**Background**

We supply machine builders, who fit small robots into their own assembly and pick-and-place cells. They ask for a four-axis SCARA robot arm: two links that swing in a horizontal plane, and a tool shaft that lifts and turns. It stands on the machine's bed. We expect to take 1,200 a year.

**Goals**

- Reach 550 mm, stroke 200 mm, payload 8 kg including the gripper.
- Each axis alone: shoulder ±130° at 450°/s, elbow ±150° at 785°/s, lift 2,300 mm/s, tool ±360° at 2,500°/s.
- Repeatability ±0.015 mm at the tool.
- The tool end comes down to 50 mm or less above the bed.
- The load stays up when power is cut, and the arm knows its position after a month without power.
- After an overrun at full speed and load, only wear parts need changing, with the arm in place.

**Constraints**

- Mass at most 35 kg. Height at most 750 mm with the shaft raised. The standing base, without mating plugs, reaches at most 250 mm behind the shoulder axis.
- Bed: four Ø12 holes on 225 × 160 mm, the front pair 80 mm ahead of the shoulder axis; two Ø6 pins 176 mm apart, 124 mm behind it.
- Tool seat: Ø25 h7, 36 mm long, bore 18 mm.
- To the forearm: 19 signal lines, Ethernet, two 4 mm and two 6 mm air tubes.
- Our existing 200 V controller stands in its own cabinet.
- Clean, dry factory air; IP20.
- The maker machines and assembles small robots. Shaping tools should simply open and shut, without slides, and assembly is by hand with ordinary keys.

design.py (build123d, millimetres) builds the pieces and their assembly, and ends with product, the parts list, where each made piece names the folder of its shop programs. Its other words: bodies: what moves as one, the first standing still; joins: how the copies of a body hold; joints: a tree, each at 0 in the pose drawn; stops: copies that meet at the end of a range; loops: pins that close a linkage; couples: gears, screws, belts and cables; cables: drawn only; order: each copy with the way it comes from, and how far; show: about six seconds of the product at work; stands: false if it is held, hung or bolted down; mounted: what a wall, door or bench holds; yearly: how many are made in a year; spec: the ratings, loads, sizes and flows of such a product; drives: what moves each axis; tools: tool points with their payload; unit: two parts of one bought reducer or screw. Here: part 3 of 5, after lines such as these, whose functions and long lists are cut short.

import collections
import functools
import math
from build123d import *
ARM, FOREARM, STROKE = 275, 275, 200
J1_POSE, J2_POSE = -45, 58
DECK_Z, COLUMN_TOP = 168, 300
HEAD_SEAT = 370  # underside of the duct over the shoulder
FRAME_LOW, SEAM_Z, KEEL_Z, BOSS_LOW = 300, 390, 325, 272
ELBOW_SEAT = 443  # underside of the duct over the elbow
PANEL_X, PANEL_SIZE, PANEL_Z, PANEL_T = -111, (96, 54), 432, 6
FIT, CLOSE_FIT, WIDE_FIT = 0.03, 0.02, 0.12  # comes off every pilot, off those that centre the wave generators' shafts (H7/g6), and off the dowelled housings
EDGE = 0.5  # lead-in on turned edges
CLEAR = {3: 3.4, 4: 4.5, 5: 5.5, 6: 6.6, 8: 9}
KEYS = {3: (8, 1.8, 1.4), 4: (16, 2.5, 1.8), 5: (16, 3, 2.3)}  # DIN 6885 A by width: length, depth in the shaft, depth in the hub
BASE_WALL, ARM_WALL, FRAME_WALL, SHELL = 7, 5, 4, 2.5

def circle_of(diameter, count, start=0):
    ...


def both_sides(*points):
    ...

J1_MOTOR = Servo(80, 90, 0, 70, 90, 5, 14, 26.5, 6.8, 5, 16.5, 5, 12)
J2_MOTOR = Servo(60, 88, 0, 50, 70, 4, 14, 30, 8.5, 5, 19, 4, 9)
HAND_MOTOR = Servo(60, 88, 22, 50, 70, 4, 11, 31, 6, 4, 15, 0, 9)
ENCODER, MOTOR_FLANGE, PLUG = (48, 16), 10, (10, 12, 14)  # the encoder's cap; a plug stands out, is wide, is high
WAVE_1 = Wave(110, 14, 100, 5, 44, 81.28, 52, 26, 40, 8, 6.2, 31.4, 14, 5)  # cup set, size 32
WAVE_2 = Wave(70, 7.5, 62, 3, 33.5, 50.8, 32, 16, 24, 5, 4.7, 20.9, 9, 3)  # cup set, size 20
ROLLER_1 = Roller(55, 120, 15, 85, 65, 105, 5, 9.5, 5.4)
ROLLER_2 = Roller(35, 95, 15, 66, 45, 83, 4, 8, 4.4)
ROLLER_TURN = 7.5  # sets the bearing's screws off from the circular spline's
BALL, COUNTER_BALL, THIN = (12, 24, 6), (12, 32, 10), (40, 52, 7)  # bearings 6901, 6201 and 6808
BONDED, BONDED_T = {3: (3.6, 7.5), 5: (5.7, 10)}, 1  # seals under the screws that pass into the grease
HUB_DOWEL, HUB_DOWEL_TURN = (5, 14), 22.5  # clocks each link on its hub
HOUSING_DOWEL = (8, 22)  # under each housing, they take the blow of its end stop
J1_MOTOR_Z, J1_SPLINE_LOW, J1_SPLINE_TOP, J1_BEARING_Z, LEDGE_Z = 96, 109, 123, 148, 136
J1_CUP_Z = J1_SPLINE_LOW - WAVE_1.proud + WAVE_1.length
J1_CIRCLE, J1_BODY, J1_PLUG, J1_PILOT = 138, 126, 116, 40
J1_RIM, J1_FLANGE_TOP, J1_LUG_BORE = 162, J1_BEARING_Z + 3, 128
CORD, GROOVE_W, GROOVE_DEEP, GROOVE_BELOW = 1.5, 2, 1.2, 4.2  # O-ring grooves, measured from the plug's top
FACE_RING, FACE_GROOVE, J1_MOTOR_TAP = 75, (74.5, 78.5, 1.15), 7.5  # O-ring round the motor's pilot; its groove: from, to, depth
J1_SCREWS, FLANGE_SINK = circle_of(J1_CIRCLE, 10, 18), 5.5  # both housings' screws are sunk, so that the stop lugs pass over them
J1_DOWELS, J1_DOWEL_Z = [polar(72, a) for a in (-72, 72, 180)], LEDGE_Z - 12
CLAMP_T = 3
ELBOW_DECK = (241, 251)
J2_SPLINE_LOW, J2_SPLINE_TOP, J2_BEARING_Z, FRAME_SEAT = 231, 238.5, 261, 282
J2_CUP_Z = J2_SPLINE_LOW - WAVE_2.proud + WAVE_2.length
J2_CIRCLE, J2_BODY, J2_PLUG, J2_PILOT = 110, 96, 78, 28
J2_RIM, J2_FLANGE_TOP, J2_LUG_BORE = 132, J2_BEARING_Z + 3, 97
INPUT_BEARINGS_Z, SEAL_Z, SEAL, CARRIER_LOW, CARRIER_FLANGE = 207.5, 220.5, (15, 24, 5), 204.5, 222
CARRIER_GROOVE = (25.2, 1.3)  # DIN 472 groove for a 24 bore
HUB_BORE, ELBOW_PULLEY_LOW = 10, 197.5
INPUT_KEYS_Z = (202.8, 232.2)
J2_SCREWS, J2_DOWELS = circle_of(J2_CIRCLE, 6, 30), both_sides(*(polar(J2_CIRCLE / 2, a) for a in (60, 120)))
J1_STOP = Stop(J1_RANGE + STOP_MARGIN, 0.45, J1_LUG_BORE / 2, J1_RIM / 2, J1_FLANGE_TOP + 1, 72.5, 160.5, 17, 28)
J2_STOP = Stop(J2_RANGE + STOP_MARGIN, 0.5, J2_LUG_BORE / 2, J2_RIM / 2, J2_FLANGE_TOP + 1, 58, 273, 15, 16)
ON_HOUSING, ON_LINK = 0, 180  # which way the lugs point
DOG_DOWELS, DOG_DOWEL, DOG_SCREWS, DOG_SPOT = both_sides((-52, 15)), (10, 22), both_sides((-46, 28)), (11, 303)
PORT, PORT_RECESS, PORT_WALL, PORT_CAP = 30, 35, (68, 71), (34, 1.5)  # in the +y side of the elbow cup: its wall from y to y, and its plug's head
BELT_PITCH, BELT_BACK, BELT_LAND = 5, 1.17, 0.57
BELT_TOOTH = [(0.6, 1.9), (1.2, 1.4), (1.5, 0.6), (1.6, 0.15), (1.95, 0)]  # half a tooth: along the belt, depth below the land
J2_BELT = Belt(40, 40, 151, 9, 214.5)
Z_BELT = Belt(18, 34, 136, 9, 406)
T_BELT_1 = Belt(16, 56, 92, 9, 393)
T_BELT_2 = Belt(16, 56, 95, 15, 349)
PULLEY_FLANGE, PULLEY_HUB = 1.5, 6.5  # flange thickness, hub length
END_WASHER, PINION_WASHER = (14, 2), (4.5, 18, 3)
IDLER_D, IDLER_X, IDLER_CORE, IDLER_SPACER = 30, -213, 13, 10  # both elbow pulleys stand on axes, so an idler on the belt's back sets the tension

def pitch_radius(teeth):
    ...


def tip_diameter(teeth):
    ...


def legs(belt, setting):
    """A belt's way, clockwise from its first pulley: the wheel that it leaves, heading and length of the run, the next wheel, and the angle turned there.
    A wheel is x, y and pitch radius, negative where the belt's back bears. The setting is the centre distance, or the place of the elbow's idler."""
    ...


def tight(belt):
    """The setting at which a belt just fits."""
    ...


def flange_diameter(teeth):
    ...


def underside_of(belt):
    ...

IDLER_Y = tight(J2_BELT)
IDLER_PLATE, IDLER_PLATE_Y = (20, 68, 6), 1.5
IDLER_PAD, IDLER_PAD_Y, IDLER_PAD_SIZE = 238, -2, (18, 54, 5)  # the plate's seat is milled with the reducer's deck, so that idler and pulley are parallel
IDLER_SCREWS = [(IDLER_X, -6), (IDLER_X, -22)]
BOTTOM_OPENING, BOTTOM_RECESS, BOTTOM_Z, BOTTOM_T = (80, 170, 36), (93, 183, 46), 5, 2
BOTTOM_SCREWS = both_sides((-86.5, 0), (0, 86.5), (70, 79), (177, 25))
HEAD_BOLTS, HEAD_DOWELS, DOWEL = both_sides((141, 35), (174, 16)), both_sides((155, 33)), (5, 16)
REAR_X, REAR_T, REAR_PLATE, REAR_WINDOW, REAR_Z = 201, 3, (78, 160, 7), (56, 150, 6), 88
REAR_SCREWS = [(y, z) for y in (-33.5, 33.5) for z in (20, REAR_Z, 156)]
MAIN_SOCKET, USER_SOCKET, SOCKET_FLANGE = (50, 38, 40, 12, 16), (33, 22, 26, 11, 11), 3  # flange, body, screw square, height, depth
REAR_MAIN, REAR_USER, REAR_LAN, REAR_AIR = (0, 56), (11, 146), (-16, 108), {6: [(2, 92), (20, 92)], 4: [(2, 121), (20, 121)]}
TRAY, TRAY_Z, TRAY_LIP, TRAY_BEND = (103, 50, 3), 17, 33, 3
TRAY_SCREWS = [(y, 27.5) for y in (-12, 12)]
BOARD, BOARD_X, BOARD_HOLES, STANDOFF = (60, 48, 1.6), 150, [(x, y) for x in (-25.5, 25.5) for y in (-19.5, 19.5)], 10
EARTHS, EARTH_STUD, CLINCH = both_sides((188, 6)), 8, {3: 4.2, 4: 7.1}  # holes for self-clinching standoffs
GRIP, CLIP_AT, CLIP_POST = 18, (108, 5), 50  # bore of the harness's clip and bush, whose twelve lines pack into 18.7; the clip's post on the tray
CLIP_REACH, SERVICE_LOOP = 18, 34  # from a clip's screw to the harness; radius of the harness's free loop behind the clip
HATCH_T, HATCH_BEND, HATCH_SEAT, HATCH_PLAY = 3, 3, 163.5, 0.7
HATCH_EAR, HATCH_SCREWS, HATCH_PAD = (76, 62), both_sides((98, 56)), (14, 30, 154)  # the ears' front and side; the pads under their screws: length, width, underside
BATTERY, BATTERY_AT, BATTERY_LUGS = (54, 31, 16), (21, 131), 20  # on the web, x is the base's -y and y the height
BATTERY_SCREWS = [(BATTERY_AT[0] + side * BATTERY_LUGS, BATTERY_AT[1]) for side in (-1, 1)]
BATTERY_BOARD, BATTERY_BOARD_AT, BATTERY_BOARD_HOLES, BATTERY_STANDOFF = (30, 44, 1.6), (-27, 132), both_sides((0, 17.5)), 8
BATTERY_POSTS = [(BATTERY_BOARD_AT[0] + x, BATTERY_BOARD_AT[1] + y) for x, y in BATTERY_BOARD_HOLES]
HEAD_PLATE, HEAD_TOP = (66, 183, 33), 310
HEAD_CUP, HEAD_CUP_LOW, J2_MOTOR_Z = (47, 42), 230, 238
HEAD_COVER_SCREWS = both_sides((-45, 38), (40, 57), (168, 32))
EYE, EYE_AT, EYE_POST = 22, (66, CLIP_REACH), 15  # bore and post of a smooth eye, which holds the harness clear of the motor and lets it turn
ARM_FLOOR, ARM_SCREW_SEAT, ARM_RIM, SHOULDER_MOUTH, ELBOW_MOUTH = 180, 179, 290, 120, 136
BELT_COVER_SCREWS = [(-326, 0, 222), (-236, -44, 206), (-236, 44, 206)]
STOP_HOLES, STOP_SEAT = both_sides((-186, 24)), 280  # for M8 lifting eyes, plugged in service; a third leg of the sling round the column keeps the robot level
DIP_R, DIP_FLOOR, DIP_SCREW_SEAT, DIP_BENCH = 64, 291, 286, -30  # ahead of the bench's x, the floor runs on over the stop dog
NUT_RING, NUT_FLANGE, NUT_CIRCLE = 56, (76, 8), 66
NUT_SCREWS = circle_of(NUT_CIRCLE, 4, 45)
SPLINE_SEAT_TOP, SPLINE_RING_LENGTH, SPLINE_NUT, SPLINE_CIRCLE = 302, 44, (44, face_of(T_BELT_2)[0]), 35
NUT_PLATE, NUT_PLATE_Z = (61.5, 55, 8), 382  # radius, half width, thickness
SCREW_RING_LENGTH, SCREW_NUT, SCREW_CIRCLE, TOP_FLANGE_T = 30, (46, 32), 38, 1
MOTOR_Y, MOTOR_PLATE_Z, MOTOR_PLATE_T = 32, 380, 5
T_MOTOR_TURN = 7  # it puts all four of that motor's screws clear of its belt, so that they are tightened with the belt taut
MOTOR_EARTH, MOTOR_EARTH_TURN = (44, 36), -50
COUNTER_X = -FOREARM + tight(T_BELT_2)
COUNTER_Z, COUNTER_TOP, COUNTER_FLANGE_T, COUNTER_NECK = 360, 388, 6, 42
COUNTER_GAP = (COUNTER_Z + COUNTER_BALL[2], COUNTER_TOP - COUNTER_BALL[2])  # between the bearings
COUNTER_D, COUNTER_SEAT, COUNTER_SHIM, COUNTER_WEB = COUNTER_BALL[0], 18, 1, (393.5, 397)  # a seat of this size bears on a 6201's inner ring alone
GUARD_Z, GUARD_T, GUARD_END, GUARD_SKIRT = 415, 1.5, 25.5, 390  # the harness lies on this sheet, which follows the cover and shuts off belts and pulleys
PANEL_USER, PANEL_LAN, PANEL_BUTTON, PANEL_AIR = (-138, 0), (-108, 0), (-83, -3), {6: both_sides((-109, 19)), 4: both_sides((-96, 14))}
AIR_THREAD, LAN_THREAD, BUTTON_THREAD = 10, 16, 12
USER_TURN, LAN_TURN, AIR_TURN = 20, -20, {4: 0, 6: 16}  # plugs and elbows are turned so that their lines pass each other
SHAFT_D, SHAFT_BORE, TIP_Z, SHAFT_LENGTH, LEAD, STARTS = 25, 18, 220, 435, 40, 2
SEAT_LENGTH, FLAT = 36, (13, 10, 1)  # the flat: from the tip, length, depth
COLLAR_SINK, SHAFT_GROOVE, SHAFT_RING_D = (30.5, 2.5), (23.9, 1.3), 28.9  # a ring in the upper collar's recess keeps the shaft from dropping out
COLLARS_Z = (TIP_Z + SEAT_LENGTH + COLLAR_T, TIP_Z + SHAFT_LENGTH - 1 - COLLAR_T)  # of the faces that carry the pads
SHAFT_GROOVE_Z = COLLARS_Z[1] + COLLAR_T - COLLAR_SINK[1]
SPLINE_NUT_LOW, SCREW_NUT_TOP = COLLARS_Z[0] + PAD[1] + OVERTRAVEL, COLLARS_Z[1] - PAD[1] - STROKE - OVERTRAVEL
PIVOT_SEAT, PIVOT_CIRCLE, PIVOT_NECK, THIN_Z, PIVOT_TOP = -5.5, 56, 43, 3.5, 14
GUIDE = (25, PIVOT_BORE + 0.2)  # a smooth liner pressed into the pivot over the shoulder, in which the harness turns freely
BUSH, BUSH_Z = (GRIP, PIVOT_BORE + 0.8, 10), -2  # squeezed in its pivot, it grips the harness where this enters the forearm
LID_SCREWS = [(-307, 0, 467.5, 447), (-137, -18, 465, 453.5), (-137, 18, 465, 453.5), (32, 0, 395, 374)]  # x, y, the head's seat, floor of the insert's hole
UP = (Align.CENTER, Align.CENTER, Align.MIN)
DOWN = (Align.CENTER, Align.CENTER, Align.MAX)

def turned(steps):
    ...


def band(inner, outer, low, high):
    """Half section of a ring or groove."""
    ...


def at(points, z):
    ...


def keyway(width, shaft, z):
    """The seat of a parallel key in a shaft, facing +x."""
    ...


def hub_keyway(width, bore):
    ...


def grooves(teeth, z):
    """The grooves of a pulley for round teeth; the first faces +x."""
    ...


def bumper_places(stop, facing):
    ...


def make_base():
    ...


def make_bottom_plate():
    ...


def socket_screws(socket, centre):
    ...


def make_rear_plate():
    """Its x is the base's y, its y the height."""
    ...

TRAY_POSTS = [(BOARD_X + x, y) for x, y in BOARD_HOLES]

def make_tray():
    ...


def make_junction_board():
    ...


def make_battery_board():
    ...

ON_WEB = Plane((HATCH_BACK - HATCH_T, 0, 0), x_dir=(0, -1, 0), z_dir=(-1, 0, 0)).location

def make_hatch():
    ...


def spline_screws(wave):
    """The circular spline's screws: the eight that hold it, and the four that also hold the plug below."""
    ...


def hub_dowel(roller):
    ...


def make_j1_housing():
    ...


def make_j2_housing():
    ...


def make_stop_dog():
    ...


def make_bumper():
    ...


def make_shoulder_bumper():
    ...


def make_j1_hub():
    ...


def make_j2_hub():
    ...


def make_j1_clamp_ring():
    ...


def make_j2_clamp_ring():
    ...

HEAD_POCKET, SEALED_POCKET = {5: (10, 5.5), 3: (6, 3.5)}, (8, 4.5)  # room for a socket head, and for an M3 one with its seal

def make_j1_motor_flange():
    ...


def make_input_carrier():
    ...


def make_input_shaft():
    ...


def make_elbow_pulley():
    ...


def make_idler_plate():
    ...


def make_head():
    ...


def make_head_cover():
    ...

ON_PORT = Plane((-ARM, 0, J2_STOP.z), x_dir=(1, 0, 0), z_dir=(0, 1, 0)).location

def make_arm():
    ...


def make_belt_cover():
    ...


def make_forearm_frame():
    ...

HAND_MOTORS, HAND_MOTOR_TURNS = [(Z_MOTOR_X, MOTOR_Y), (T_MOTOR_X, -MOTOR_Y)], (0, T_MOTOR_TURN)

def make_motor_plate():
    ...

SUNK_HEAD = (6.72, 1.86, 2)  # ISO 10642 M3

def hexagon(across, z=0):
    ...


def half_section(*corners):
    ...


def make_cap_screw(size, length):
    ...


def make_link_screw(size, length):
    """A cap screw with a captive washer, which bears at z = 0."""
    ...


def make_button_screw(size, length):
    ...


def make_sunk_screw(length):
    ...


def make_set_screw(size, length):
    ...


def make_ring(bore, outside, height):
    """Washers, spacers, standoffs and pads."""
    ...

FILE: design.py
def make_insert():
    with BuildPart() as insert:
        revolve(band(3, 4, -4, 0), axis=Axis.Z)
    return insert.part


@functools.cache
def make_end_washer():
    wide, t = END_WASHER
    with BuildPart() as washer:
        revolve(half_section((1.6, 0), (wide / 2, 0), (wide / 2, t), (SUNK_HEAD[0] / 2, t), (1.6, t - SUNK_HEAD[1] + 0.1)), axis=Axis.Z)
    return washer.part


@functools.cache
def make_dowel(size, length):
    with BuildPart() as pin:
        Cylinder(size / 2, length, align=UP)
        chamfer(pin.edges().filter_by(GeomType.CIRCLE), size / 10)
    return pin.part


@functools.cache
def make_key(width):
    """It lies along z, with its underside on x = 0."""
    with BuildPart() as key:
        with BuildSketch(Plane.YZ):
            SlotOverall(KEYS[width][0], width, rotation=90)
        extrude(amount=width)
    return key.part


def make_o_ring(bore):
    with BuildPart() as ring:
        Torus((bore + CORD) / 2, CORD / 2)
    return ring.part


def make_shaft_seal():
    r, outside, wide = SEAL[0] / 2, SEAL[1] / 2, SEAL[2]
    with BuildPart() as seal:
        revolve(half_section((r + 1, 0), (outside - 0.3, 0), (outside, 0.5), (outside, wide), (outside - 1.2, wide), (outside - 1.2, 1.4), (r + 1.8, 1.4), (r + 1.8, wide - 0.3), (r + 1.1, wide - 0.3),
                             (r, wide - 1.4), (r + 1, 1.4)), axis=Axis.Z)
    return seal.part


@functools.cache
def make_race(sizes, outer):
    """One ring of a ball bearing; the balls are drawn as a ridge on the outer one."""
    bore, outside, wide = sizes
    split = bore + 0.32 * (outside - bore)
    with BuildPart() as race:
        if outer:
            revolve(half_section((split / 2 + 0.1, 0.3), (outside / 2 - 0.16 * (outside - bore), 0.3), (outside / 2 - 0.16 * (outside - bore), 0), (outside / 2, 0), (outside / 2, wide),
                                 (outside / 2 - 0.16 * (outside - bore), wide), (outside / 2 - 0.16 * (outside - bore), wide - 0.3), (split / 2 + 0.1, wide - 0.3),
                                 (split / 2 + 0.1, wide / 2 + 0.6), (split / 2 - 0.5, wide / 2), (split / 2 + 0.1, wide / 2 - 0.6)), axis=Axis.Z)
        else:
            revolve(half_section((bore / 2, 0), (split / 2, 0), (split / 2, wide / 2 - 0.6), (split / 2 - 0.6, wide / 2), (split / 2, wide / 2 + 0.6), (split / 2, wide), (bore / 2, wide)), axis=Axis.Z)
    return race.part


def make_bore_circlip():
    """DIN 472, 24 x 1.2."""
    r = CARRIER_GROOVE[0] / 2
    with BuildPart() as clip:
        with BuildSketch():
            Circle(r)
            with Locations((0, -0.5)):
                Circle(r - 2.1, mode=Mode.SUBTRACT)
            with Locations((-4.6, -9.2), (4.6, -9.2)):
                Circle(2.1)
                Circle(1, mode=Mode.SUBTRACT)
            Rectangle(5.2, 2 * r, align=(Align.CENTER, Align.MAX), mode=Mode.SUBTRACT)
        extrude(amount=1.2)
    return clip.part


@functools.cache
def make_split_ring(bore, outside, height, arc=350):
    """Spiral retaining rings, and the rubber bush that opens to go round the harness."""
    with BuildPart() as ring:
        revolve(band(bore, outside, 0, height), axis=Axis.Z, revolution_arc=arc)
    return ring.part


def make_harness_guide():
    """Its lips are rounded where the harness bears."""
    with BuildPart() as liner:
        revolve(band(*GUIDE, 0, PIVOT_TOP - BUSH_Z), axis=Axis.Z)
        fillet(liner.edges().filter_by(GeomType.CIRCLE).group_by(SortBy.RADIUS)[0], 2.5)
    return liner.part


# ======== Servo motors: the flange is at z = 0, the shaft points up, the plugs face +x

def motor_outline(servo, z, less=0):
    with BuildSketch(Plane.XY.offset(z)) as outline:
        Rectangle(servo.side - 2 * less, servo.side - 2 * less)
        Circle(servo.circle / 2 + servo.screw + 0.5, mode=Mode.INTERSECT)
        if less:  # the body's corners leave room for screw and key
            with PolarLocations(servo.circle / 2 + servo.screw, 4, 45):
                Circle(2 * servo.screw + 0.5, mode=Mode.SUBTRACT)
    return outline.sketch


def stator_length(servo):
    return servo.length - servo.brake - ENCODER[1]


def plug_z(servo):
    return -stator_length(servo) - 1 - PLUG[2] / 2


def rotor_section(servo, play=0):
    low, journal, core = 2 - stator_length(servo), servo.shaft / 2 + 2.5 + play, servo.side / 4 + 10 * play
    return half_section((0, low - play), (journal, low - play), (journal, low + 7 - play), (core, low + 7 - play), (core, play - 11), (journal, play - 11), (journal, servo.shoulder), (0, servo.shoulder))


@functools.cache
def make_stator(servo):
    with BuildPart() as stator:
        extrude(motor_outline(servo, 0), amount=-MOTOR_FLANGE)
        extrude(motor_outline(servo, -MOTOR_FLANGE, 0.5), amount=MOTOR_FLANGE - stator_length(servo))
        Cylinder(servo.pilot / 2 - FIT / 2, 3, align=UP)
        revolve(rotor_section(servo, 0.05), axis=Axis.Z, mode=Mode.SUBTRACT)
        with PolarLocations(servo.circle / 2, 4, 45):
            Hole((servo.screw if servo is HAND_MOTOR else CLEAR[servo.screw]) / 2, MOTOR_FLANGE)
    return stator.part

@functools.cache
def make_rotor(servo):
    with BuildPart() as rotor:
        revolve(rotor_section(servo), axis=Axis.Z)
        Cylinder(servo.shaft / 2 - 0.005, servo.shaft_length, align=UP)
        add(keyway(servo.key, servo.shaft, servo.key_z), mode=Mode.SUBTRACT)
        if servo.end_screw:
            with Locations((0, 0, servo.shaft_length)):
                Hole(servo.end_screw / 2, 2 * servo.end_screw)
    return rotor.part


def plugs(servo):
    """The keyed plugs of power and encoder, on their sockets."""
    out, wide, high = PLUG
    with BuildPart() as pair:
        with Locations(*((servo.side / 2 + out, y, plug_z(servo)) for y in (-servo.plug_y, servo.plug_y))):
            Box(out + 20, wide, high, align=(Align.MAX, Align.CENTER, Align.CENTER))
        chamfer(pair.edges().group_by(Axis.X)[-1], 1)
    return pair.part


@functools.cache
def make_brake(servo):
    with BuildPart() as brake:
        extrude(motor_outline(servo, -stator_length(servo), 0.5), amount=-servo.brake)
        add(plugs(servo))
    return brake.part


@functools.cache
def make_encoder(servo):
    with BuildPart() as cap:
        with Locations((0, 0, -servo.length)):
            Cylinder(ENCODER[0] / 2, ENCODER[1], align=UP)
        chamfer(cap.edges().sort_by(Axis.Z)[0], 2)
        if not servo.brake:
            add(plugs(servo))
    return cap.part


# ======== Strain wave sets: the circular spline stands on z = 0 and the cup rises; the fine teeth are drawn as smooth faces

def boss_thickness(wave):
    return round(0.084 * wave.pitch_d, 1)


def make_circular_spline(wave):
    with BuildPart() as ring:
        Cylinder(wave.od / 2, wave.width, align=UP)
        chamfer(ring.edges().filter_by(GeomType.CIRCLE), 0.01 * wave.od)
        Hole(0.501 * wave.pitch_d)
        with PolarLocations(wave.circle / 2, 12):
            Hole(wave.screw / 2 + 0.25)
    return ring.part


def make_flexspline(wave):
    r, t, top, boss = 0.4965 * wave.pitch_d, 0.012 * wave.pitch_d, wave.length - wave.proud, wave.boss / 2
    with BuildPart() as cup:
        revolve(half_section((r - 1.5 * t, 0), (r, 0), (r, wave.width), (r - t / 2, wave.width + t), (r - t / 2, top - 4 * t), (r - 4 * t, top - t / 2), (boss, top - t / 2), (boss, top), (wave.bore / 2, top),
                             (wave.bore / 2, top - boss_thickness(wave)), (boss, top - boss_thickness(wave)), (boss, top - 1.5 * t), (r - 4.5 * t, top - 1.5 * t), (r - 1.5 * t, top - 4.5 * t)), axis=Axis.Z)
        with PolarLocations(wave.boss_circle / 2, 8):
            Hole(CLEAR[wave.boss_screw] / 2)
    return cup.part


def make_wave_generator(wave):
    ball, track = 0.07 * wave.pitch_d, 0.82 * wave.pitch_d
    with BuildPart() as plug:
        revolve(band(wave.hub, 0.95 * wave.pitch_d, 0.3, wave.width), axis=Axis.Z)
        revolve(band(track - 0.8 * ball, track + 0.8 * ball, 0, wave.width / 2), axis=Axis.Z, mode=Mode.SUBTRACT)
        with Locations(*at(circle_of(track, 23), wave.width / 2)):
            Sphere(ball / 2)
        revolve(band(wave.shaft, wave.hub, -wave.proud, wave.width), axis=Axis.Z)
        extrude(hub_keyway(wave.key, wave.shaft), amount=wave.length, both=True, mode=Mode.SUBTRACT)
    return plug.part


def make_roller_outer(roller):
    p, c, v = roller.pitch_d / 2 + 0.25, roller.width / 2, 4.2
    with BuildPart() as ring:
        revolve(half_section((p, 0), (roller.od / 2, 0), (roller.od / 2, roller.width), (p, roller.width), (p, c + v), (p + v, c), (p, c - v)), axis=Axis.Z)
        chamfer(ring.edges().filter_by(GeomType.CIRCLE).group_by(SortBy.RADIUS)[-1], 0.75)
        with Locations(*at(circle_of(roller.outer_circle, 8), roller.width)):
            CounterBoreHole(CLEAR[roller.screw] / 2, roller.head / 2, roller.sink)
    return ring.part


def make_roller_inner(roller):
    """The row of crossed rollers is drawn as one ridge on this ring."""
    p, c, v = roller.pitch_d / 2, roller.width / 2, 4.2
    with BuildPart() as ring:
        revolve(half_section((roller.bore / 2, 0), (p - 0.25, 0), (p - 0.25, c - v), (p, c - v), (p + v, c), (p, c + v), (p - 0.25, c + v), (p - 0.25, roller.width), (roller.bore / 2, roller.width)), axis=Axis.Z)
        chamfer(ring.edges().filter_by(GeomType.CIRCLE).group_by(SortBy.RADIUS)[0], 0.75)
        with PolarLocations(roller.inner_circle / 2, 8):
            Hole(roller.screw / 2)
    return ring.part


# ======== Belts and bought pulleys

def on_belt(belt, s, h):
    """The point s along the loop, clockwise from where it leaves the first pulley, and h outside the pitch line."""
    s %= belt.teeth * BELT_PITCH
    for (x, y, r), heading, run, (u, v, q), wrap in legs(belt, tight(belt)):
        if s < run:
            return x - (r + h) * math.sin(heading) + s * math.cos(heading), y + (r + h) * math.cos(heading) + s * math.sin(heading)
        turn, s = heading - (s - run) / q, s - run - q * wrap
        if s < 0:
            break
    return u - (q + h) * math.sin(turn), v + (q + h) * math.cos(turn)


def laid_on(belt, first, second, turn):
    """A belt laid into a second pulley that is turned so: the belt's place, where its first tooth lies, and the first pulley's turn."""
    heading, (_, slant, run, _, _) = math.atan2(second[1] - first[1], second[0] - first[0]), legs(belt, tight(belt))[0]
    tooth = (run + (math.pi / 2 + slant - math.radians(turn) + heading) * pitch_radius(belt.second)) % BELT_PITCH
    return Location((*first, belt.z), (0, 0, math.degrees(heading))), tooth, math.degrees(heading + math.pi / 2 + slant - tooth / pitch_radius(belt.first))


def make_belt(belt, tooth):
    profile = [(-u, -BELT_LAND - deep) for u, deep in BELT_TOOTH[::-1]] + [(u, -BELT_LAND - deep) for u, deep in BELT_TOOTH]
    with BuildPart() as loop:
        with BuildLine() as back:
            s = 0
            for _, _, run, wheel, wrap in legs(belt, tight(belt)):
                arc = wheel[2] * wrap
                Line(on_belt(belt, s, BELT_BACK), on_belt(belt, s + run, BELT_BACK))
                ThreePointArc(*(on_belt(belt, s + run + share * arc, BELT_BACK) for share in (0, 0.5, 1)))
                s += run + arc
        teeth = Wire.make_polygon([on_belt(belt, tooth + k * BELT_PITCH + u, h) for k in range(belt.teeth) for u, h in profile])
        extrude(Face(back.wire(), [teeth]).moved(Pos(0, 0, -belt.width / 2)), amount=belt.width, dir=(0, 0, 1))
    return loop.part


def flanged(teeth, belt):
    """A toothed rim between two flanges, about the belt's middle."""
    face = belt.width + 2
    with BuildPart() as rim:
        Cylinder(tip_diameter(teeth) / 2, face)
        extrude(grooves(teeth, 0), amount=face / 2, both=True, mode=Mode.SUBTRACT)
        with Locations((0, 0, (face + PULLEY_FLANGE) / 2), (0, 0, -(face + PULLEY_FLANGE) / 2)):
            Cylinder(flange_diameter(teeth) / 2, PULLEY_FLANGE)
    return rim.part


Pinion = collections.namedtuple("Pinion", "belt bore key hub")  # hub: its length, negative where it points down
J2_PINION, Z_PINION, T_PINION_1 = Pinion(J2_BELT, J2_MOTOR.shaft, J2_MOTOR.key, 8), Pinion(Z_BELT, HAND_MOTOR.shaft, HAND_MOTOR.key, -13), Pinion(T_BELT_1, HAND_MOTOR.shaft, HAND_MOTOR.key, PULLEY_HUB)
T_PINION_2 = Pinion(T_BELT_2, COUNTER_D, 4, 0)  # of steel; like the elbow motor's, it is clamped against a shoulder by a screw in the shaft's end
SET_SCREW = (4, 5)


def set_screw_place(pinion):
    """The top of the set screw, whose tip bears on the shaft."""
    z = math.copysign(pinion.belt.width / 2 + 1 + PULLEY_FLANGE + abs(pinion.hub) / 2, pinion.hub)
    return Plane((0, pinion.bore / 2 + SET_SCREW[1], z), x_dir=(1, 0, 0), z_dir=(0, 1, 0)).location


def make_pinion(pinion):
    reach = pinion.belt.width / 2 + 1 + PULLEY_FLANGE + abs(pinion.hub)
    with BuildPart() as pulley:
        add(flanged(pinion.belt.first, pinion.belt))
        if pinion.hub:
            with Locations((0, 0, math.copysign(reach - abs(pinion.hub) / 2, pinion.hub))):
                Cylinder(pinion.bore / 2 + SET_SCREW[1], abs(pinion.hub))
            with Locations(set_screw_place(pinion)):
                Cylinder(SET_SCREW[0] / 2, SET_SCREW[1] + 1, align=DOWN, mode=Mode.SUBTRACT)
        Hole(pinion.bore / 2)
        extrude(hub_keyway(pinion.key, pinion.bore), amount=reach, both=True, mode=Mode.SUBTRACT)
    return pulley.part


def journal(diameter, low, high, bore, play=0):
    """Half section of a bearing's inner part, with its rows of balls drawn as ridges."""
    r = diameter / 2 + play
    rows = [corner for z in (low + (high - low) / 4, high - (high - low) / 4) for corner in ((r, z - 1.5), (r + 1.5, z), (r, z + 1.5))]
    return half_section((bore / 2, low), (r, low), *rows, (r, high), (bore / 2, high))


IDLER_HALF = IDLER_PAD - IDLER_PLATE[2] - IDLER_SPACER - J2_BELT.z


def make_idler_wheel():
    with BuildPart() as wheel:
        Cylinder(IDLER_D / 2, 2 * IDLER_HALF - 1)
        revolve(journal(IDLER_CORE, -IDLER_HALF, IDLER_HALF, 0, 0.05), axis=Axis.Z, mode=Mode.SUBTRACT)
    return wheel.part


def make_idler_core():
    with BuildPart() as core:
        revolve(journal(IDLER_CORE, -IDLER_HALF, IDLER_HALF, 5.1), axis=Axis.Z)
    return core.part


# ======== Ball screw spline: one hollow shaft, a nut that turns it and a nut that lifts it, each in its own bearing ring

TRACK_R, TRACK_DEEP, SPLINE_TRACKS = 2, 1.1, circle_of(SHAFT_D + 1.8, 2, 45)
SCREW_RING_LOW = NUT_PLATE_Z + NUT_PLATE[2] + NUT_FLANGE[1] - SCREW_RING_LENGTH
NUT_SINK, GREASE_HOLE = 4.4, (34, 3)  # its radius on the flange, its diameter


def make_shaft():
    """All tracks run out at both ends, so that the shaft can be run into its nuts."""
    start, length, deep = FLAT
    r = SHAFT_D / 2
    turn = Helix(LEAD, LEAD, r + TRACK_R - TRACK_DEEP)
    with BuildPart() as track:
        with BuildSketch(Plane.XZ):
            with Locations((r + TRACK_R - TRACK_DEEP, 0)):
                Circle(TRACK_R)
        sweep(path=turn, is_frenet=True)
    with BuildPart() as shaft:
        revolve(turned(([(SHAFT_D, 0, SHAFT_LENGTH)], [(SHAFT_BORE, 0, SHAFT_LENGTH)])).rotate(Axis.Z, 100), axis=Axis.Z)
        for k in range(-1, SHAFT_LENGTH // LEAD + 1):
            add([Location((0, 0, SEAT_LENGTH + k * LEAD), (0, 0, 360 * n / STARTS)) * track.part for n in range(STARTS)], mode=Mode.SUBTRACT)
        with Locations(*SPLINE_TRACKS):
            Cylinder(TRACK_R + 0.3, SHAFT_LENGTH, align=UP, mode=Mode.SUBTRACT)
        revolve(band(SHAFT_GROOVE[0], SHAFT_D + 1, SHAFT_GROOVE_Z - TIP_Z, SHAFT_GROOVE_Z - TIP_Z + SHAFT_GROOVE[1]), axis=Axis.Z, mode=Mode.SUBTRACT)
        with Locations(Pos(r - deep, 0, start), Rot(0, 0, 90) * Pos(r - deep, 0, start)):
            Box(deep + 1, SHAFT_D, length, align=(Align.MIN, Align.CENTER, Align.MIN), mode=Mode.SUBTRACT)
    return shaft.part


def nut_ring(low, high, flange_low, face, nut):
    with BuildPart() as ring:
        revolve(band(0, NUT_RING - FIT, low, high), axis=Axis.Z)
        revolve(band(0, NUT_FLANGE[0], flange_low, flange_low + NUT_FLANGE[1]), axis=Axis.Z)
        revolve(journal(nut, low, high, 0, 0.05), axis=Axis.Z, mode=Mode.SUBTRACT)
        with Locations(*at(NUT_SCREWS, face)):
            Cylinder(CLEAR[4] / 2, 2 * NUT_FLANGE[1], mode=Mode.SUBTRACT)
            Cylinder(4, 2 * NUT_SINK, mode=Mode.SUBTRACT)
        with Locations((GREASE_HOLE[0], 0, face)):
            Cylinder(GREASE_HOLE[1] / 2, 2 * NUT_SINK, mode=Mode.SUBTRACT)
    return ring.part


def make_spline_ring():
    return nut_ring(BOSS_LOW, BOSS_LOW + SPLINE_RING_LENGTH, BOSS_LOW, BOSS_LOW, SPLINE_NUT[0])


def make_screw_ring():
    top = SCREW_RING_LOW + SCREW_RING_LENGTH
    return nut_ring(SCREW_RING_LOW, top, top - NUT_FLANGE[1], top, SCREW_NUT[0])


def make_spline_nut():
    size, top = SPLINE_NUT
    with BuildPart() as nut:
        revolve(journal(size, BOSS_LOW, BOSS_LOW + SPLINE_RING_LENGTH, SHAFT_D + 0.1), axis=Axis.Z)
        revolve(band(SHAFT_D + 0.1, size - FIT, BOSS_LOW + SPLINE_RING_LENGTH, top), axis=Axis.Z)
        split(bisect_by=Plane.XY.offset(SPLINE_NUT_LOW))
        with Locations(*at(SPLINE_TRACKS, SPLINE_NUT_LOW + 4)):  # the rows of balls
            Cylinder(TRACK_R + 0.25, top - SPLINE_NUT_LOW - 8, align=UP)
        with Locations(*at(circle_of(SPLINE_CIRCLE, 6), top)):
            Hole(2, 8)
    return nut.part


def make_screw_nut():
    size, neck = SCREW_NUT
    top, seat = SCREW_RING_LOW + SCREW_RING_LENGTH, underside_of(Z_BELT)
    with BuildPart() as nut:
        revolve(journal(size, SCREW_RING_LOW, top, SHAFT_D + 0.1), axis=Axis.Z)
        revolve(band(SHAFT_D + 0.1, size, top, seat), axis=Axis.Z)
        revolve(band(SHAFT_D + 0.1, neck - FIT, seat, SCREW_NUT_TOP), axis=Axis.Z)
        with Locations(*at(circle_of(SCREW_CIRCLE, 6), seat)):
            Hole(1.5, 8)
    return nut.part


# ======== Sockets, fittings and small electrics: a panel's face is at z = 0

@functools.cache
def make_socket(socket):
    flange, body, _, high, deep = socket
    with BuildPart() as shell:
        with BuildSketch():
            RectangleRounded(flange, flange, 3)
            with Locations(*socket_screws(socket, (0, 0))):
                Circle(1.6, mode=Mode.SUBTRACT)
        extrude(amount=SOCKET_FLANGE)
        revolve(half_section((0, -deep), (body / 2, -deep), (body / 2, high), (body / 2 - 1.5, high), (body / 2 - 1.5, SOCKET_FLANGE), (body / 2 - 3, SOCKET_FLANGE), (body / 2 - 3, high - 1), (0, high - 1)), axis=Axis.Z)
        with Locations((0, body / 2 - 2.25, SOCKET_FLANGE)):  # key
            Box(2, 2, high - SOCKET_FLANGE - 1, align=UP)
        with Locations(*at([(0, 0), *circle_of(0.3 * body, 6), *circle_of(0.56 * body, 12)], high - 1)):
            Hole(0.03 * body, 4)
        if socket is USER_SOCKET:
            with Locations((0, 0, -deep)):
                Hole(body / 2 - PLUG_NOSE[0], PLUG_NOSE[1])
    return shell.part


LAN_SOCKET, LAN_PLUG = (20, 4, USER_SOCKET[4]), 12  # flange, height, depth; diameter of its inner plug
PLUG_NOSE, PLUG_DEEP, PLUG_LEAD, PLUG_BOOT = (2, 4), 9.5, 5, 3  # an inner plug's step and nose, its length, how far below the socket its lead lies, and its boot
USER_LEAD, LAN_LEAD = 6, 5
SOCKET_CAP = (24.5, 21)  # diameter, height above the plate
BUTTON = (14, 8, 12)  # the guard round it: diameter, height; depth
AIR_PORT = {4: 8, 6: 10}  # how far below the panel an elbow's inner port lies
UNION_DEPTH = 12


@functools.cache
def make_network_socket():
    flange, high, deep = LAN_SOCKET
    with BuildPart() as shell:
        revolve(half_section((0, -deep), (LAN_THREAD / 2, -deep), (LAN_THREAD / 2, 0), (flange / 2, 0), (flange / 2, high - 1), (flange / 2 - 1, high), (6, high), (6, -5), (4.2, -5), (4.2, high - 1), (0, high - 1)), axis=Axis.Z)
        with Locations(*at(circle_of(5.5, 8), high - 1)):
            Hole(0.45, 4)
        with Locations((0, 0, -deep)):
            Hole(LAN_PLUG / 2 - PLUG_NOSE[0], PLUG_NOSE[1])
    return shell.part


@functools.cache
def make_inner_plug(body, lead):
    """It latches into the back of a socket at z = 0, and passes the duct's pivots. Its lead leaves toward +x."""
    with BuildPart() as plug:
        Cylinder(body / 2, PLUG_DEEP, align=DOWN)
        chamfer(plug.edges().sort_by(Axis.Z)[0], EDGE)
        Cylinder(body / 2 - PLUG_NOSE[0] - 0.05, PLUG_NOSE[1] - 0.2, align=UP)
        with Locations(Plane.YZ * Pos(0, -PLUG_LEAD)):
            Cylinder(lead / 2 + 0.8, body / 2 + PLUG_BOOT, align=UP)
    return plug.part


def make_socket_cap():
    wide, high = SOCKET_CAP
    with BuildPart() as cap:
        revolve(half_section((USER_SOCKET[1] / 2, SOCKET_FLANGE), (wide / 2, SOCKET_FLANGE), (wide / 2, high - 1), (wide / 2 - 1, high), (0, high), (0, high - 1.5), (USER_SOCKET[1] / 2, high - 1.5)), axis=Axis.Z)
    return cap.part


@functools.cache
def make_panel_nut(thread, across):
    with BuildPart() as nut:
        extrude(hexagon(across), amount=3)
        Hole(thread / 2)
    return nut.part


def make_push_button():
    head, high, deep = BUTTON
    with BuildPart() as button:
        revolve(half_section((0, -deep), (BUTTON_THREAD / 2, -deep), (BUTTON_THREAD / 2, 0), (head / 2, 0), (head / 2, high - 0.8), (head / 2 - 0.8, high), (5.3, high), (5.3, 1), (5, 1), (5, high + 0.5), (4.5, high + 1), (0, high + 1)), axis=Axis.Z)
    return button.part


def release_collar(tube, low):
    """Half section of a push-in fitting's mouth."""
    r = tube / 2 + 0.05
    return half_section((r, low), (r + 0.9, low), (r + 0.9, low + 1), (r + 1.8, low + 1), (r + 1.8, low + 2.4), (r, low + 2.4))


@functools.cache
def make_air_union(tube):
    """Straight bulkhead union, put in from outside."""
    with BuildPart() as union:
        extrude(hexagon(11), amount=5)
        Cylinder(AIR_THREAD / 2, UNION_DEPTH, align=DOWN)
        revolve(release_collar(tube, 5), axis=Axis.Z)
        Hole(tube / 2 + 0.05)
    return union.part


@functools.cache
def make_air_elbow(tube):
    """Swivel bulkhead elbow, screwed in from below; z = 0 is the panel's underside, and the inner port faces +x."""
    port = AIR_PORT[tube]
    with BuildPart() as elbow:
        Cylinder(AIR_THREAD / 2, PANEL_T + 3, align=UP)
        revolve(release_collar(tube, PANEL_T + 3), axis=Axis.Z)
        Cylinder(AIR_THREAD / 2 + 0.6, 3, align=DOWN)
        Cylinder(tube / 2 + 1.6, port + tube / 2 + 1.6, align=DOWN)
        with Locations(Plane.YZ * Pos(0, -port)):
            Cylinder(tube / 2 + 1.4, 8, align=UP)
            Cylinder(tube / 2 + 0.05, 8, align=UP, mode=Mode.SUBTRACT)
        with Locations((0, 0, -port)):
            Cylinder(tube / 2 + 0.1, 40, align=UP, mode=Mode.SUBTRACT)
    return elbow.part


def make_battery():
    with BuildPart() as case:
        Box(*BATTERY, align=UP)
        fillet(case.edges().filter_by(Axis.X).group_by(Axis.Z)[-1], 6)
        with BuildSketch():
            SlotCenterToCenter(2 * BATTERY_LUGS, 8, rotation=90)
            with Locations(*both_sides((0, BATTERY_LUGS))):
                Circle(CLEAR[3] / 2, mode=Mode.SUBTRACT)
        extrude(amount=2)
    return case.part


LUG_T, LUG_LENGTH, LUG_BARREL = 0.8, 18.3, 2.45


@functools.cache
def make_ring_terminal():
    with BuildPart() as terminal:
        with BuildSketch():
            Circle(4.25)
            Rectangle(9, 3.4, align=(Align.MIN, Align.CENTER))
            Circle(2.15, mode=Mode.SUBTRACT)
        extrude(amount=LUG_T)
        with Locations(Plane.YZ.offset(LUG_LENGTH) * Pos(0, LUG_BARREL + 0.05)):
            Cylinder(LUG_BARREL, 10.5, align=DOWN)
    return terminal.part


CLIP_BAND, EYE_BAND, CLIP_WIDTH, CLIP_FOOT = 2.3, 1.3, 12, 1.6


def make_p_clip(bore, wall):
    """Its screw is at the origin, and the bundle runs along x."""
    r = bore / 2 + wall
    with BuildPart() as clip:
        with BuildSketch(Plane.YZ):
            with Locations((-CLIP_REACH, r)):
                Circle(r)
            with Locations((-CLIP_REACH, 0)):
                Rectangle(CLIP_REACH + 6, CLIP_FOOT, align=(Align.MIN, Align.MIN))
            with Locations((-CLIP_REACH, r)):
                Circle(bore / 2, mode=Mode.SUBTRACT)
        extrude(amount=CLIP_WIDTH / 2, both=True)
        Hole(CLEAR[4] / 2, 2)
    return clip.part


def make_port_plug():
    """Its head bears at z = 0; the ribs of its hollow shank are drawn as one face."""
    (head, t), r, deep = PORT_CAP, PORT / 2 + 0.04, PORT_WALL[1] - PORT_WALL[0]
    with BuildPart() as plug:
        revolve(half_section((0, 0), (r - 1.2, 0), (r - 1.2, -deep), (r - EDGE, -deep), (r, EDGE - deep), (r, 0), (head / 2, 0), (head / 2, t - EDGE), (head / 2 - EDGE, t), (0, t)), axis=Axis.Z)
    return plug.part


PILLAR = {3: (5.5, 6), 4: (7, 8)}  # by thread: across flats, length of stud and of hole


@functools.cache
def make_pillar(size, length):
    across, stud = PILLAR[size]
    with BuildPart() as pillar:
        extrude(hexagon(across), amount=length)
        Cylinder(size / 2, stud, align=DOWN)
        with Locations((0, 0, length)):
            Hole(size / 2, stud)
    return pillar.part


# ======== Places

HERE, FLIP = Location(), Rot(180, 0, 0)
ON_ARM = Rot(0, 0, J1_POSE)
ELBOW = ON_ARM * Pos(-ARM, 0, 0)
ON_FOREARM = ELBOW * Rot(0, 0, J2_POSE)
NOSE = ON_FOREARM * Pos(-FOREARM, 0, 0)
ON_REAR = Plane.YZ.offset(REAR_X + REAR_T).location
ON_PANEL = ON_FOREARM * Pos(0, 0, PANEL_Z + PANEL_T)
DUCT_PIVOTS = [Pos(0, 0, HEAD_SEAT), ON_FOREARM * Pos(0, 0, ELBOW_SEAT)]

J2_BELT_AT, J2_TOOTH, J2_ROTOR_TURN = laid_on(J2_BELT, (0, 0), (-ARM, 0), 0)
Z_BELT_AT, Z_TOOTH, Z_ROTOR_TURN = laid_on(Z_BELT, HAND_MOTORS[0], (-FOREARM, 0), 0)
T_BELT_2_AT, T_TOOTH_2, COUNTER_TURN = laid_on(T_BELT_2, (COUNTER_X, 0), (-FOREARM, 0), 0)
T_BELT_1_AT, T_TOOTH_1, T_ROTOR_TURN = laid_on(T_BELT_1, HAND_MOTORS[1], (COUNTER_X, 0), COUNTER_TURN)
IDLER = ON_ARM * Pos(IDLER_X, IDLER_Y, J2_BELT.z)
J2_ROTOR = ON_ARM * Rot(0, 0, J2_ROTOR_TURN)
Z_MOTOR, T_MOTOR = (ON_FOREARM * Pos(x, y, MOTOR_PLATE_Z) * Rot(0, 0, turn) for (x, y), turn in zip(HAND_MOTORS, HAND_MOTOR_TURNS))
Z_ROTOR, T_ROTOR = Z_MOTOR * Rot(0, 0, Z_ROTOR_TURN), T_MOTOR * Rot(0, 0, T_ROTOR_TURN - T_MOTOR_TURN)
COUNTER = ON_FOREARM * Pos(COUNTER_X, 0, 0)
COUNTER_TURNED = COUNTER * Rot(0, 0, COUNTER_TURN)
PINIONS = {J2_PINION: J2_ROTOR * Pos(0, 0, J2_BELT.z), Z_PINION: Z_ROTOR * Pos(0, 0, Z_BELT.z - MOTOR_PLATE_Z), T_PINION_1: T_ROTOR * Pos(0, 0, T_BELT_1.z - MOTOR_PLATE_Z),
           T_PINION_2: COUNTER_TURNED * Pos(0, 0, T_BELT_2.z)}
COLLARS = [NOSE * Pos(0, 0, z) * turn for z, turn in zip(COLLARS_Z, (FLIP, HERE))]
SHOULDER_BUMPERS, BUMPERS = bumper_places(J1_STOP, ON_HOUSING), [ON_FOREARM * place for place in bumper_places(J2_STOP, ON_LINK)]
CLIPS = [Pos(*CLIP_AT, TRAY_Z + TRAY[2] + CLIP_POST), Pos(*EYE_AT, HEAD_TOP + EYE_POST)]
ON_BATTERY, ON_BATTERY_BOARD = ON_WEB * Pos(*BATTERY_AT) * Rot(0, 0, 90), ON_WEB * Pos(*BATTERY_BOARD_AT, BATTERY_STANDOFF - HATCH_T)
USER_PLUGS = [panel * Pos(*centre, -USER_SOCKET[4]) * Rot(0, 0, turn) for panel, centre, turn in ((ON_REAR, REAR_USER, -90), (ON_PANEL, PANEL_USER, USER_TURN))]
LAN_PLUGS = [panel * Pos(*centre, -LAN_SOCKET[2]) * Rot(0, 0, turn) for panel, centre, turn in ((ON_REAR, REAR_LAN, 180), (ON_PANEL, PANEL_LAN, LAN_TURN))]
AIR_ELBOWS = {tube: [ON_FOREARM * Pos(x, y, PANEL_Z) * Rot(0, 0, math.copysign(AIR_TURN[tube], y)) for x, y in points] for tube, points in PANEL_AIR.items()}
PILLAR_LENGTHS = (GUARD_Z - MOTOR_PLATE_Z - MOTOR_PLATE_T, GUARD_Z - SEAM_Z)


def on(place, points, z=0, turn=HERE):
    return [place * Pos(*point) * Pos(0, 0, z) * turn for point in points]


def key_place(width, shaft, z):
    return Pos(shaft / 2 - KEYS[width][1], 0, z)


BEARING_SCREWS_Z = (J1_BEARING_Z + ROLLER_1.width - ROLLER_1.sink, J2_BEARING_Z + ROLLER_2.width - ROLLER_2.sink)
CLAMP_RINGS_Z = (J1_CUP_Z - boss_thickness(WAVE_1) - CLAMP_T, J2_CUP_Z - boss_thickness(WAVE_2) - CLAMP_T)
O_RING_BELOW = GROOVE_BELOW - GROOVE_W / 2
BOARD_Z = TRAY_Z + STANDOFF
SMALL_KEYS = [ELBOW * key_place(3, d, z) for d, z in zip((HUB_BORE, WAVE_2.shaft), INPUT_KEYS_Z)]
MIDDLE_KEYS = [COUNTER_TURNED * key_place(4, COUNTER_D, T_BELT_2.z), *(rotor * key_place(4, HAND_MOTOR.shaft, HAND_MOTOR.key_z) for rotor in (Z_ROTOR, T_ROTOR))]
LARGE_KEYS = [key_place(5, J1_MOTOR.shaft, J1_MOTOR_Z + J1_MOTOR.key_z), J2_ROTOR * Pos(0, 0, J2_MOTOR_Z) * FLIP * key_place(5, J2_MOTOR.shaft, J2_MOTOR.key_z)]
SHAFT_ENDS = [ELBOW * Pos(0, 0, ELBOW_PULLEY_LOW) * FLIP, ELBOW * Pos(0, 0, J2_SPLINE_TOP)]
PINION_ENDS = [Pos(0, 0, underside_of(J2_BELT)) * FLIP, COUNTER * Pos(0, 0, underside_of(T_BELT_2)) * FLIP]
BALL_BEARINGS = [ELBOW * Pos(0, 0, INPUT_BEARINGS_Z + k * BALL[2]) for k in range(2)]
COUNTER_BEARINGS = [COUNTER * Pos(0, 0, z) for z in (COUNTER_Z, COUNTER_GAP[1])]
EARTH_LUGS = [*(Pos(x, y, TRAY_Z + EARTH_STUD) * Rot(0, 0, math.copysign(90, y)) for x, y in EARTHS), ON_FOREARM * Pos(*MOTOR_EARTH, MOTOR_PLATE_Z + MOTOR_PLATE_T) * Rot(0, 0, MOTOR_EARTH_TURN)]
HUB_DOWELS = [ON_ARM * Pos(*hub_dowel(ROLLER_1), J1_BEARING_Z + ROLLER_1.width), ON_FOREARM * Pos(*hub_dowel(ROLLER_2), J2_BEARING_Z + ROLLER_2.width)]
FLANGE_SCREWS = on(HERE, spline_screws(WAVE_1)[1], J1_MOTOR_Z, FLIP)
CARRIER_SCREWS = on(ELBOW, spline_screws(WAVE_2)[1], CARRIER_FLANGE + SEALED_POCKET[1], FLIP)
LID_SEATS = [(x, y, seat) for x, y, seat, _ in LID_SCREWS]

if __name__ == "__main__":
    assembly = Compound(children=[
        HERE * make_base(),  # Base-1
        Pos(0, 0, BOTTOM_Z - BOTTOM_T) * make_bottom_plate(),  # Bottom plate-1
        *[place * make_button_screw(4, 10) for place in on(HERE, BOTTOM_SCREWS, BOTTOM_Z - BOTTOM_T, FLIP)],  # Bottom plate screw
        ON_REAR * Pos(0, 0, -REAR_T) * make_rear_plate(),  # Rear plate-1
        *[place * make_button_screw(4, 10) for place in on(ON_REAR, REAR_SCREWS)],  # Rear plate screw
        ON_REAR * Pos(*REAR_MAIN) * make_socket(MAIN_SOCKET),  # Controller socket-1
        *[place * make_socket(USER_SOCKET) for place in (ON_REAR * Pos(*REAR_USER), ON_PANEL * Pos(*PANEL_USER))],  # User socket
        *[place * make_button_screw(3, 6) for place in on(ON_REAR, socket_screws(MAIN_SOCKET, REAR_MAIN) + socket_screws(USER_SOCKET, REAR_USER), SOCKET_FLANGE)],  # Rear socket screw
        *[place * make_network_socket() for place in (ON_REAR * Pos(*REAR_LAN), ON_PANEL * Pos(*PANEL_LAN))],  # Network socket
        *[place * make_inner_plug(USER_SOCKET[1], USER_LEAD) for place in USER_PLUGS],  # User plug
        *[place * make_inner_plug(LAN_PLUG, LAN_LEAD) for place in LAN_PLUGS],  # Network plug
        ON_REAR * Pos(*REAR_USER) * make_socket_cap(),  # Socket cap-1
        ON_REAR * Pos(*REAR_LAN, -REAR_T) * FLIP * make_panel_nut(LAN_THREAD, 19),  # Network socket nut-1
        *[place * make_air_union(4) for place in on(ON_REAR, REAR_AIR[4])],  # Small air union
        *[place * make_air_union(6) for place in on(ON_REAR, REAR_AIR[6])],  # Large air union
        *[place * make_panel_nut(AIR_THREAD, 14) for place in on(ON_REAR, REAR_AIR[4] + REAR_AIR[6], -REAR_T, FLIP * Rot(0, 0, 30))],  # Air union nut
        HERE * make_tray(),  # Tray-1
        *[place * make_button_screw(3, 6) for place in on(ON_REAR, TRAY_SCREWS)],  # Tray screw
        *[place * make_ring(3, CLINCH[3], STANDOFF) for place in on(HERE, TRAY_POSTS, TRAY_Z)],  # Board standoff
        Pos(BOARD_X, 0, BOARD_Z) * make_junction_board(),  # Junction board-1
        *[place * make_button_screw(3, 6) for place in on(HERE, TRAY_POSTS, BOARD_Z + BOARD[2])],  # Board screw
        *[place * make_ring(4, CLINCH[4], EARTH_STUD) for place in on(HERE, EARTHS, TRAY_Z)],  # Earth stud
        *[place * make_ring_terminal() for place in EARTH_LUGS],  # Earth terminal
        *[place * Pos(0, 0, LUG_T) * make_button_screw(4, 6) for place in EARTH_LUGS],  # Earth screw
        CLIPS[0] * Pos(0, 0, -CLIP_POST) * make_pillar(4, CLIP_POST),  # Clip post-1
        CLIPS[0] * make_p_clip(GRIP, CLIP_BAND),  # Harness clip-1
        *[place * Pos(0, 0, CLIP_FOOT) * make_button_screw(4, 8) for place in CLIPS],  # Clip screw
        HERE * make_hatch(),  # Hatch-1
        *[place * make_button_screw(3, 10) for place in on(HERE, HATCH_SCREWS, HATCH_SEAT + HATCH_T)],  # Hatch screw
        ON_BATTERY * make_battery(),  # Encoder battery-1
        *[place * make_button_screw(3, 5) for place in on(ON_WEB, BATTERY_SCREWS, 2)],  # Battery screw
        *[place * make_ring(3, CLINCH[3], BATTERY_STANDOFF) for place in on(ON_WEB, BATTERY_POSTS, -HATCH_T)],  # Battery board standoff
        ON_BATTERY_BOARD * make_battery_board(),  # Battery board-1
        *[place * make_button_screw(3, 6) for place in on(ON_BATTERY_BOARD, BATTERY_BOARD_HOLES, BATTERY_BOARD[2])],  # Battery board screw

        HERE * make_j1_housing(),  # Shoulder housing-1
        *[place * make_cap_screw(5, 20) for place in on(HERE, J1_SCREWS, J1_FLANGE_TOP - FLANGE_SINK)],  # Shoulder housing screw
        *[place * make_dowel(*HOUSING_DOWEL) for place in on(HERE, J1_DOWELS, J1_DOWEL_Z) + on(ELBOW, J2_DOWELS, ELBOW_DECK[0])],  # Housing dowel
        *[place * make_shoulder_bumper() for place in SHOULDER_BUMPERS],  # Shoulder bumper
        Pos(0, 0, J1_BEARING_Z) * Rot(0, 0, ROLLER_TURN) * make_roller_outer(ROLLER_1),  # Shoulder bearing outer ring-1
        ON_ARM * Pos(0, 0, J1_BEARING_Z) * make_roller_inner(ROLLER_1),  # Shoulder bearing inner ring-1
        *[place * make_cap_screw(5, 20) for place in on(HERE, circle_of(ROLLER_1.outer_circle, 8, ROLLER_TURN), BEARING_SCREWS_Z[0])],  # Shoulder bearing screw
        ON_ARM * make_j1_hub(),  # Shoulder hub-1
        *[place * make_dowel(*HUB_DOWEL) for place in HUB_DOWELS],  # Hub dowel

        ON_ARM * Pos(0, 0, J1_SPLINE_LOW) * Rot(0, 0, 22.5) * make_flexspline(WAVE_1),  # Shoulder flexspline-1
        ON_ARM * Pos(0, 0, CLAMP_RINGS_Z[0]) * Rot(0, 0, 22.5) * make_j1_clamp_ring(),  # Shoulder clamp ring-1
        *[place * make_cap_screw(8, 20) for place in on(ON_ARM, circle_of(WAVE_1.boss_circle, 8, 22.5), CLAMP_RINGS_Z[0], FLIP)],  # Shoulder flexspline screw
        Pos(0, 0, J1_SPLINE_LOW) * make_circular_spline(WAVE_1),  # Shoulder circular spline-1
        *[place * make_cap_screw(5, 25) for place in on(HERE, spline_screws(WAVE_1)[0], J1_SPLINE_LOW, FLIP)],  # Shoulder spline screw
        Pos(0, 0, J1_SPLINE_LOW) * make_wave_generator(WAVE_1),  # Shoulder wave generator-1
        Pos(0, 0, J1_SPLINE_TOP) * make_ring(5.3, 20, 1.2),  # Wave generator washer-1
        Pos(0, 0, J1_SPLINE_TOP + 1.2) * make_cap_screw(5, 10),  # Wave generator screw-1
        HERE * make_j1_motor_flange(),  # Motor flange-1
        Pos(0, 0, J1_SPLINE_LOW - O_RING_BELOW) * make_o_ring(J1_PLUG - 2 * CORD),  # Shoulder O-ring-1
        *[place * make_ring(*BONDED[5], BONDED_T) for place in FLANGE_SCREWS],  # Large screw seal
        *[place * Pos(0, 0, BONDED_T) * make_cap_screw(5, 35) for place in FLANGE_SCREWS],  # Motor flange screw
        Pos(0, 0, J1_MOTOR_Z + FACE_GROOVE[2] / 2) * make_o_ring(FACE_RING),  # Motor O-ring-1
        Pos(0, 0, J1_MOTOR_Z) * make_stator(J1_MOTOR),  # J1 motor stator-1
        Pos(0, 0, J1_MOTOR_Z) * make_rotor(J1_MOTOR),  # J1 motor rotor-1
        Pos(0, 0, J1_MOTOR_Z) * make_encoder(J1_MOTOR),  # J1 motor encoder-1
        *[place * make_cap_screw(5, 16) for place in on(HERE, circle_of(J1_MOTOR.circle, 4, 45), J1_MOTOR_Z - MOTOR_FLANGE, FLIP)],  # J1 motor screw
        *[place * make_key(5) for place in LARGE_KEYS],  # Large key
        *[place * make_key(4) for place in MIDDLE_KEYS],  # Middle key
        *[place * make_key(3) for place in SMALL_KEYS],  # Small key

        HERE * make_head(),  # Head-1
        *[place * make_dowel(*DOWEL) for place in on(HERE, HEAD_DOWELS, COLUMN_TOP - DOWEL[1] / 2 - 1)],  # Head dowel
        *[place * make_cap_screw(6, 20) for place in on(HERE, HEAD_BOLTS, HEAD_TOP)],  # Head bolt
        Pos(0, 0, J2_MOTOR_Z) * FLIP * make_stator(J2_MOTOR),  # J2 motor stator-1
        J2_ROTOR * Pos(0, 0, J2_MOTOR_Z) * FLIP * make_rotor(J2_MOTOR),  # J2 motor rotor-1
        Pos(0, 0, J2_MOTOR_Z) * FLIP * make_encoder(J2_MOTOR),  # J2 motor encoder-1
        *[place * make_cap_screw(4, 16) for place in on(HERE, circle_of(J2_MOTOR.circle, 4, 45), J2_MOTOR_Z + MOTOR_FLANGE)],  # J2 motor screw
        PINIONS[J2_PINION] * make_pinion(J2_PINION),  # J2 motor pulley-1
        *[place * set_screw_place(pinion) * make_set_screw(*SET_SCREW) for pinion, place in PINIONS.items() if pinion.hub],  # Pulley set screw
        *[place * make_ring(*PINION_WASHER) for place in PINION_ENDS],  # Pinion washer
        *[place * Pos(0, 0, PINION_WASHER[2]) * make_cap_screw(4, 10) for place in PINION_ENDS],  # Pinion screw
        CLIPS[1] * Pos(0, 0, -EYE_POST) * make_pillar(4, EYE_POST),  # Eye post-1
        CLIPS[1] * make_p_clip(EYE, EYE_BAND),  # Harness eye-1
        HERE * make_head_cover(),  # Head cover-1
        *[place * make_button_screw(3, 8) for place in on(HERE, HEAD_COVER_SCREWS, HEAD_TOP + SHELL)],  # Head cover screw

        ON_ARM * make_arm(),  # First arm-1
        *[place * make_link_screw(5, 30) for place in on(ON_ARM, circle_of(ROLLER_1.inner_circle, 8), ARM_SCREW_SEAT)],  # First arm screw
        *[place * make_set_screw(8, 8) for place in on(ON_ARM, STOP_HOLES, STOP_SEAT)],  # Stop hole plug
        ON_ARM * ON_PORT * Pos(0, 0, PORT_WALL[1]) * make_port_plug(),  # Port plug-1
        ON_ARM * J2_BELT_AT * make_belt(J2_BELT, J2_TOOTH),  # Elbow belt-1
        ON_ARM * Pos(IDLER_X, 0, IDLER_PAD - IDLER_PLATE[2]) * make_idler_plate(),  # Idler plate-1
        *[place * make_link_screw(4, 16) for place in on(ON_ARM, IDLER_SCREWS, IDLER_PAD - IDLER_PLATE[2], FLIP)],  # Idler plate screw
        IDLER * make_idler_wheel(),  # Idler wheel-1
        IDLER * make_idler_core(),  # Idler core-1
        IDLER * Pos(0, 0, IDLER_HALF) * make_ring(5.3, 10, IDLER_SPACER),  # Idler spacer-1
        IDLER * Pos(0, 0, -IDLER_HALF) * FLIP * make_cap_screw(5, 30),  # Idler screw-1
        ON_ARM * make_belt_cover(),  # Belt cover-1
        *[place * make_button_screw(3, 8) for place in on(ON_ARM, BELT_COVER_SCREWS, -SHELL, FLIP)],  # Belt cover screw

        ELBOW * make_j2_housing(),  # Elbow housing-1
        *[place * make_cap_screw(5, 16) for place in on(ELBOW, J2_SCREWS, J2_FLANGE_TOP - FLANGE_SINK)],  # Elbow housing screw
        ELBOW * Pos(0, 0, J2_BEARING_Z) * Rot(0, 0, ROLLER_TURN) * make_roller_outer(ROLLER_2),  # Elbow bearing outer ring-1
        ON_FOREARM * Pos(0, 0, J2_BEARING_Z) * make_roller_inner(ROLLER_2),  # Elbow bearing inner ring-1
        *[place * make_cap_screw(4, 20) for place in on(ELBOW, circle_of(ROLLER_2.outer_circle, 8, ROLLER_TURN), BEARING_SCREWS_Z[1])],  # Elbow bearing screw
        ON_FOREARM * make_j2_hub(),  # Elbow hub-1
        ON_FOREARM * Pos(0, 0, J2_SPLINE_LOW) * Rot(0, 0, 22.5) * make_flexspline(WAVE_2),  # Elbow flexspline-1
        ON_FOREARM * Pos(0, 0, CLAMP_RINGS_Z[1]) * Rot(0, 0, 22.5) * make_j2_clamp_ring(),  # Elbow clamp ring-1
        *[place * make_cap_screw(5, 16) for place in on(ON_FOREARM, circle_of(WAVE_2.boss_circle, 8, 22.5), CLAMP_RINGS_Z[1], FLIP)],  # Elbow flexspline screw
        ELBOW * Pos(0, 0, J2_SPLINE_LOW) * make_circular_spline(WAVE_2),  # Elbow circular spline-1
        *[place * make_cap_screw(3, 16) for place in on(ELBOW, spline_screws(WAVE_2)[0], J2_SPLINE_LOW, FLIP)],  # Elbow spline screw
        ELBOW * Pos(0, 0, J2_SPLINE_LOW) * make_wave_generator(WAVE_2),  # Elbow wave generator-1
        ELBOW * make_input_carrier(),  # Input carrier-1
        ELBOW * Pos(0, 0, J2_SPLINE_LOW - O_RING_BELOW) * make_o_ring(J2_PLUG - 2 * CORD),  # Elbow O-ring-1
        *[place * make_ring(*BONDED[3], BONDED_T) for place in CARRIER_SCREWS],  # Small screw seal
        *[place * Pos(0, 0, BONDED_T) * make_cap_screw(3, 20) for place in CARRIER_SCREWS],  # Input carrier screw
        ELBOW * Pos(0, 0, SEAL_Z) * make_shaft_seal(),  # Input seal-1
        *[place * make_race(BALL, True) for place in BALL_BEARINGS],  # Ball bearing outer ring
        *[place * make_race(BALL, False) for place in BALL_BEARINGS],  # Ball bearing inner ring
        ELBOW * Pos(0, 0, INPUT_BEARINGS_Z - 1.2) * make_bore_circlip(),  # Bore circlip-1
        ELBOW * make_input_shaft(),  # Input shaft-1
        ELBOW * make_elbow_pulley(),  # Elbow pulley-1
        *[place * make_end_washer() for place in SHAFT_ENDS],  # End washer
        *[place * Pos(0, 0, END_WASHER[1]) * make_sunk_screw(10) for place in SHAFT_ENDS],  # End screw

        ON_FOREARM * make_forearm_frame(),  # Forearm frame-1
        *[place * make_link_screw(4, 20) for place in on(ON_FOREARM, circle_of(ROLLER_2.inner_circle, 8), DIP_SCREW_SEAT)],  # Forearm screw
        ON_FOREARM * make_stop_dog(),  # Stop dog-1
        *[place * make_dowel(*DOG_DOWEL) for place in on(ON_FOREARM, DOG_DOWELS, FRAME_SEAT)],  # Stop dog dowel
        *[place * make_cap_screw(6, 20) for place in on(ON_FOREARM, DOG_SCREWS, DOG_SPOT[1])],  # Stop dog screw
        *[place * make_bumper() for place in BUMPERS],  # Bumper
        ON_FOREARM * Pos(0, 0, MOTOR_PLATE_Z) * make_motor_plate(),  # Motor plate-1
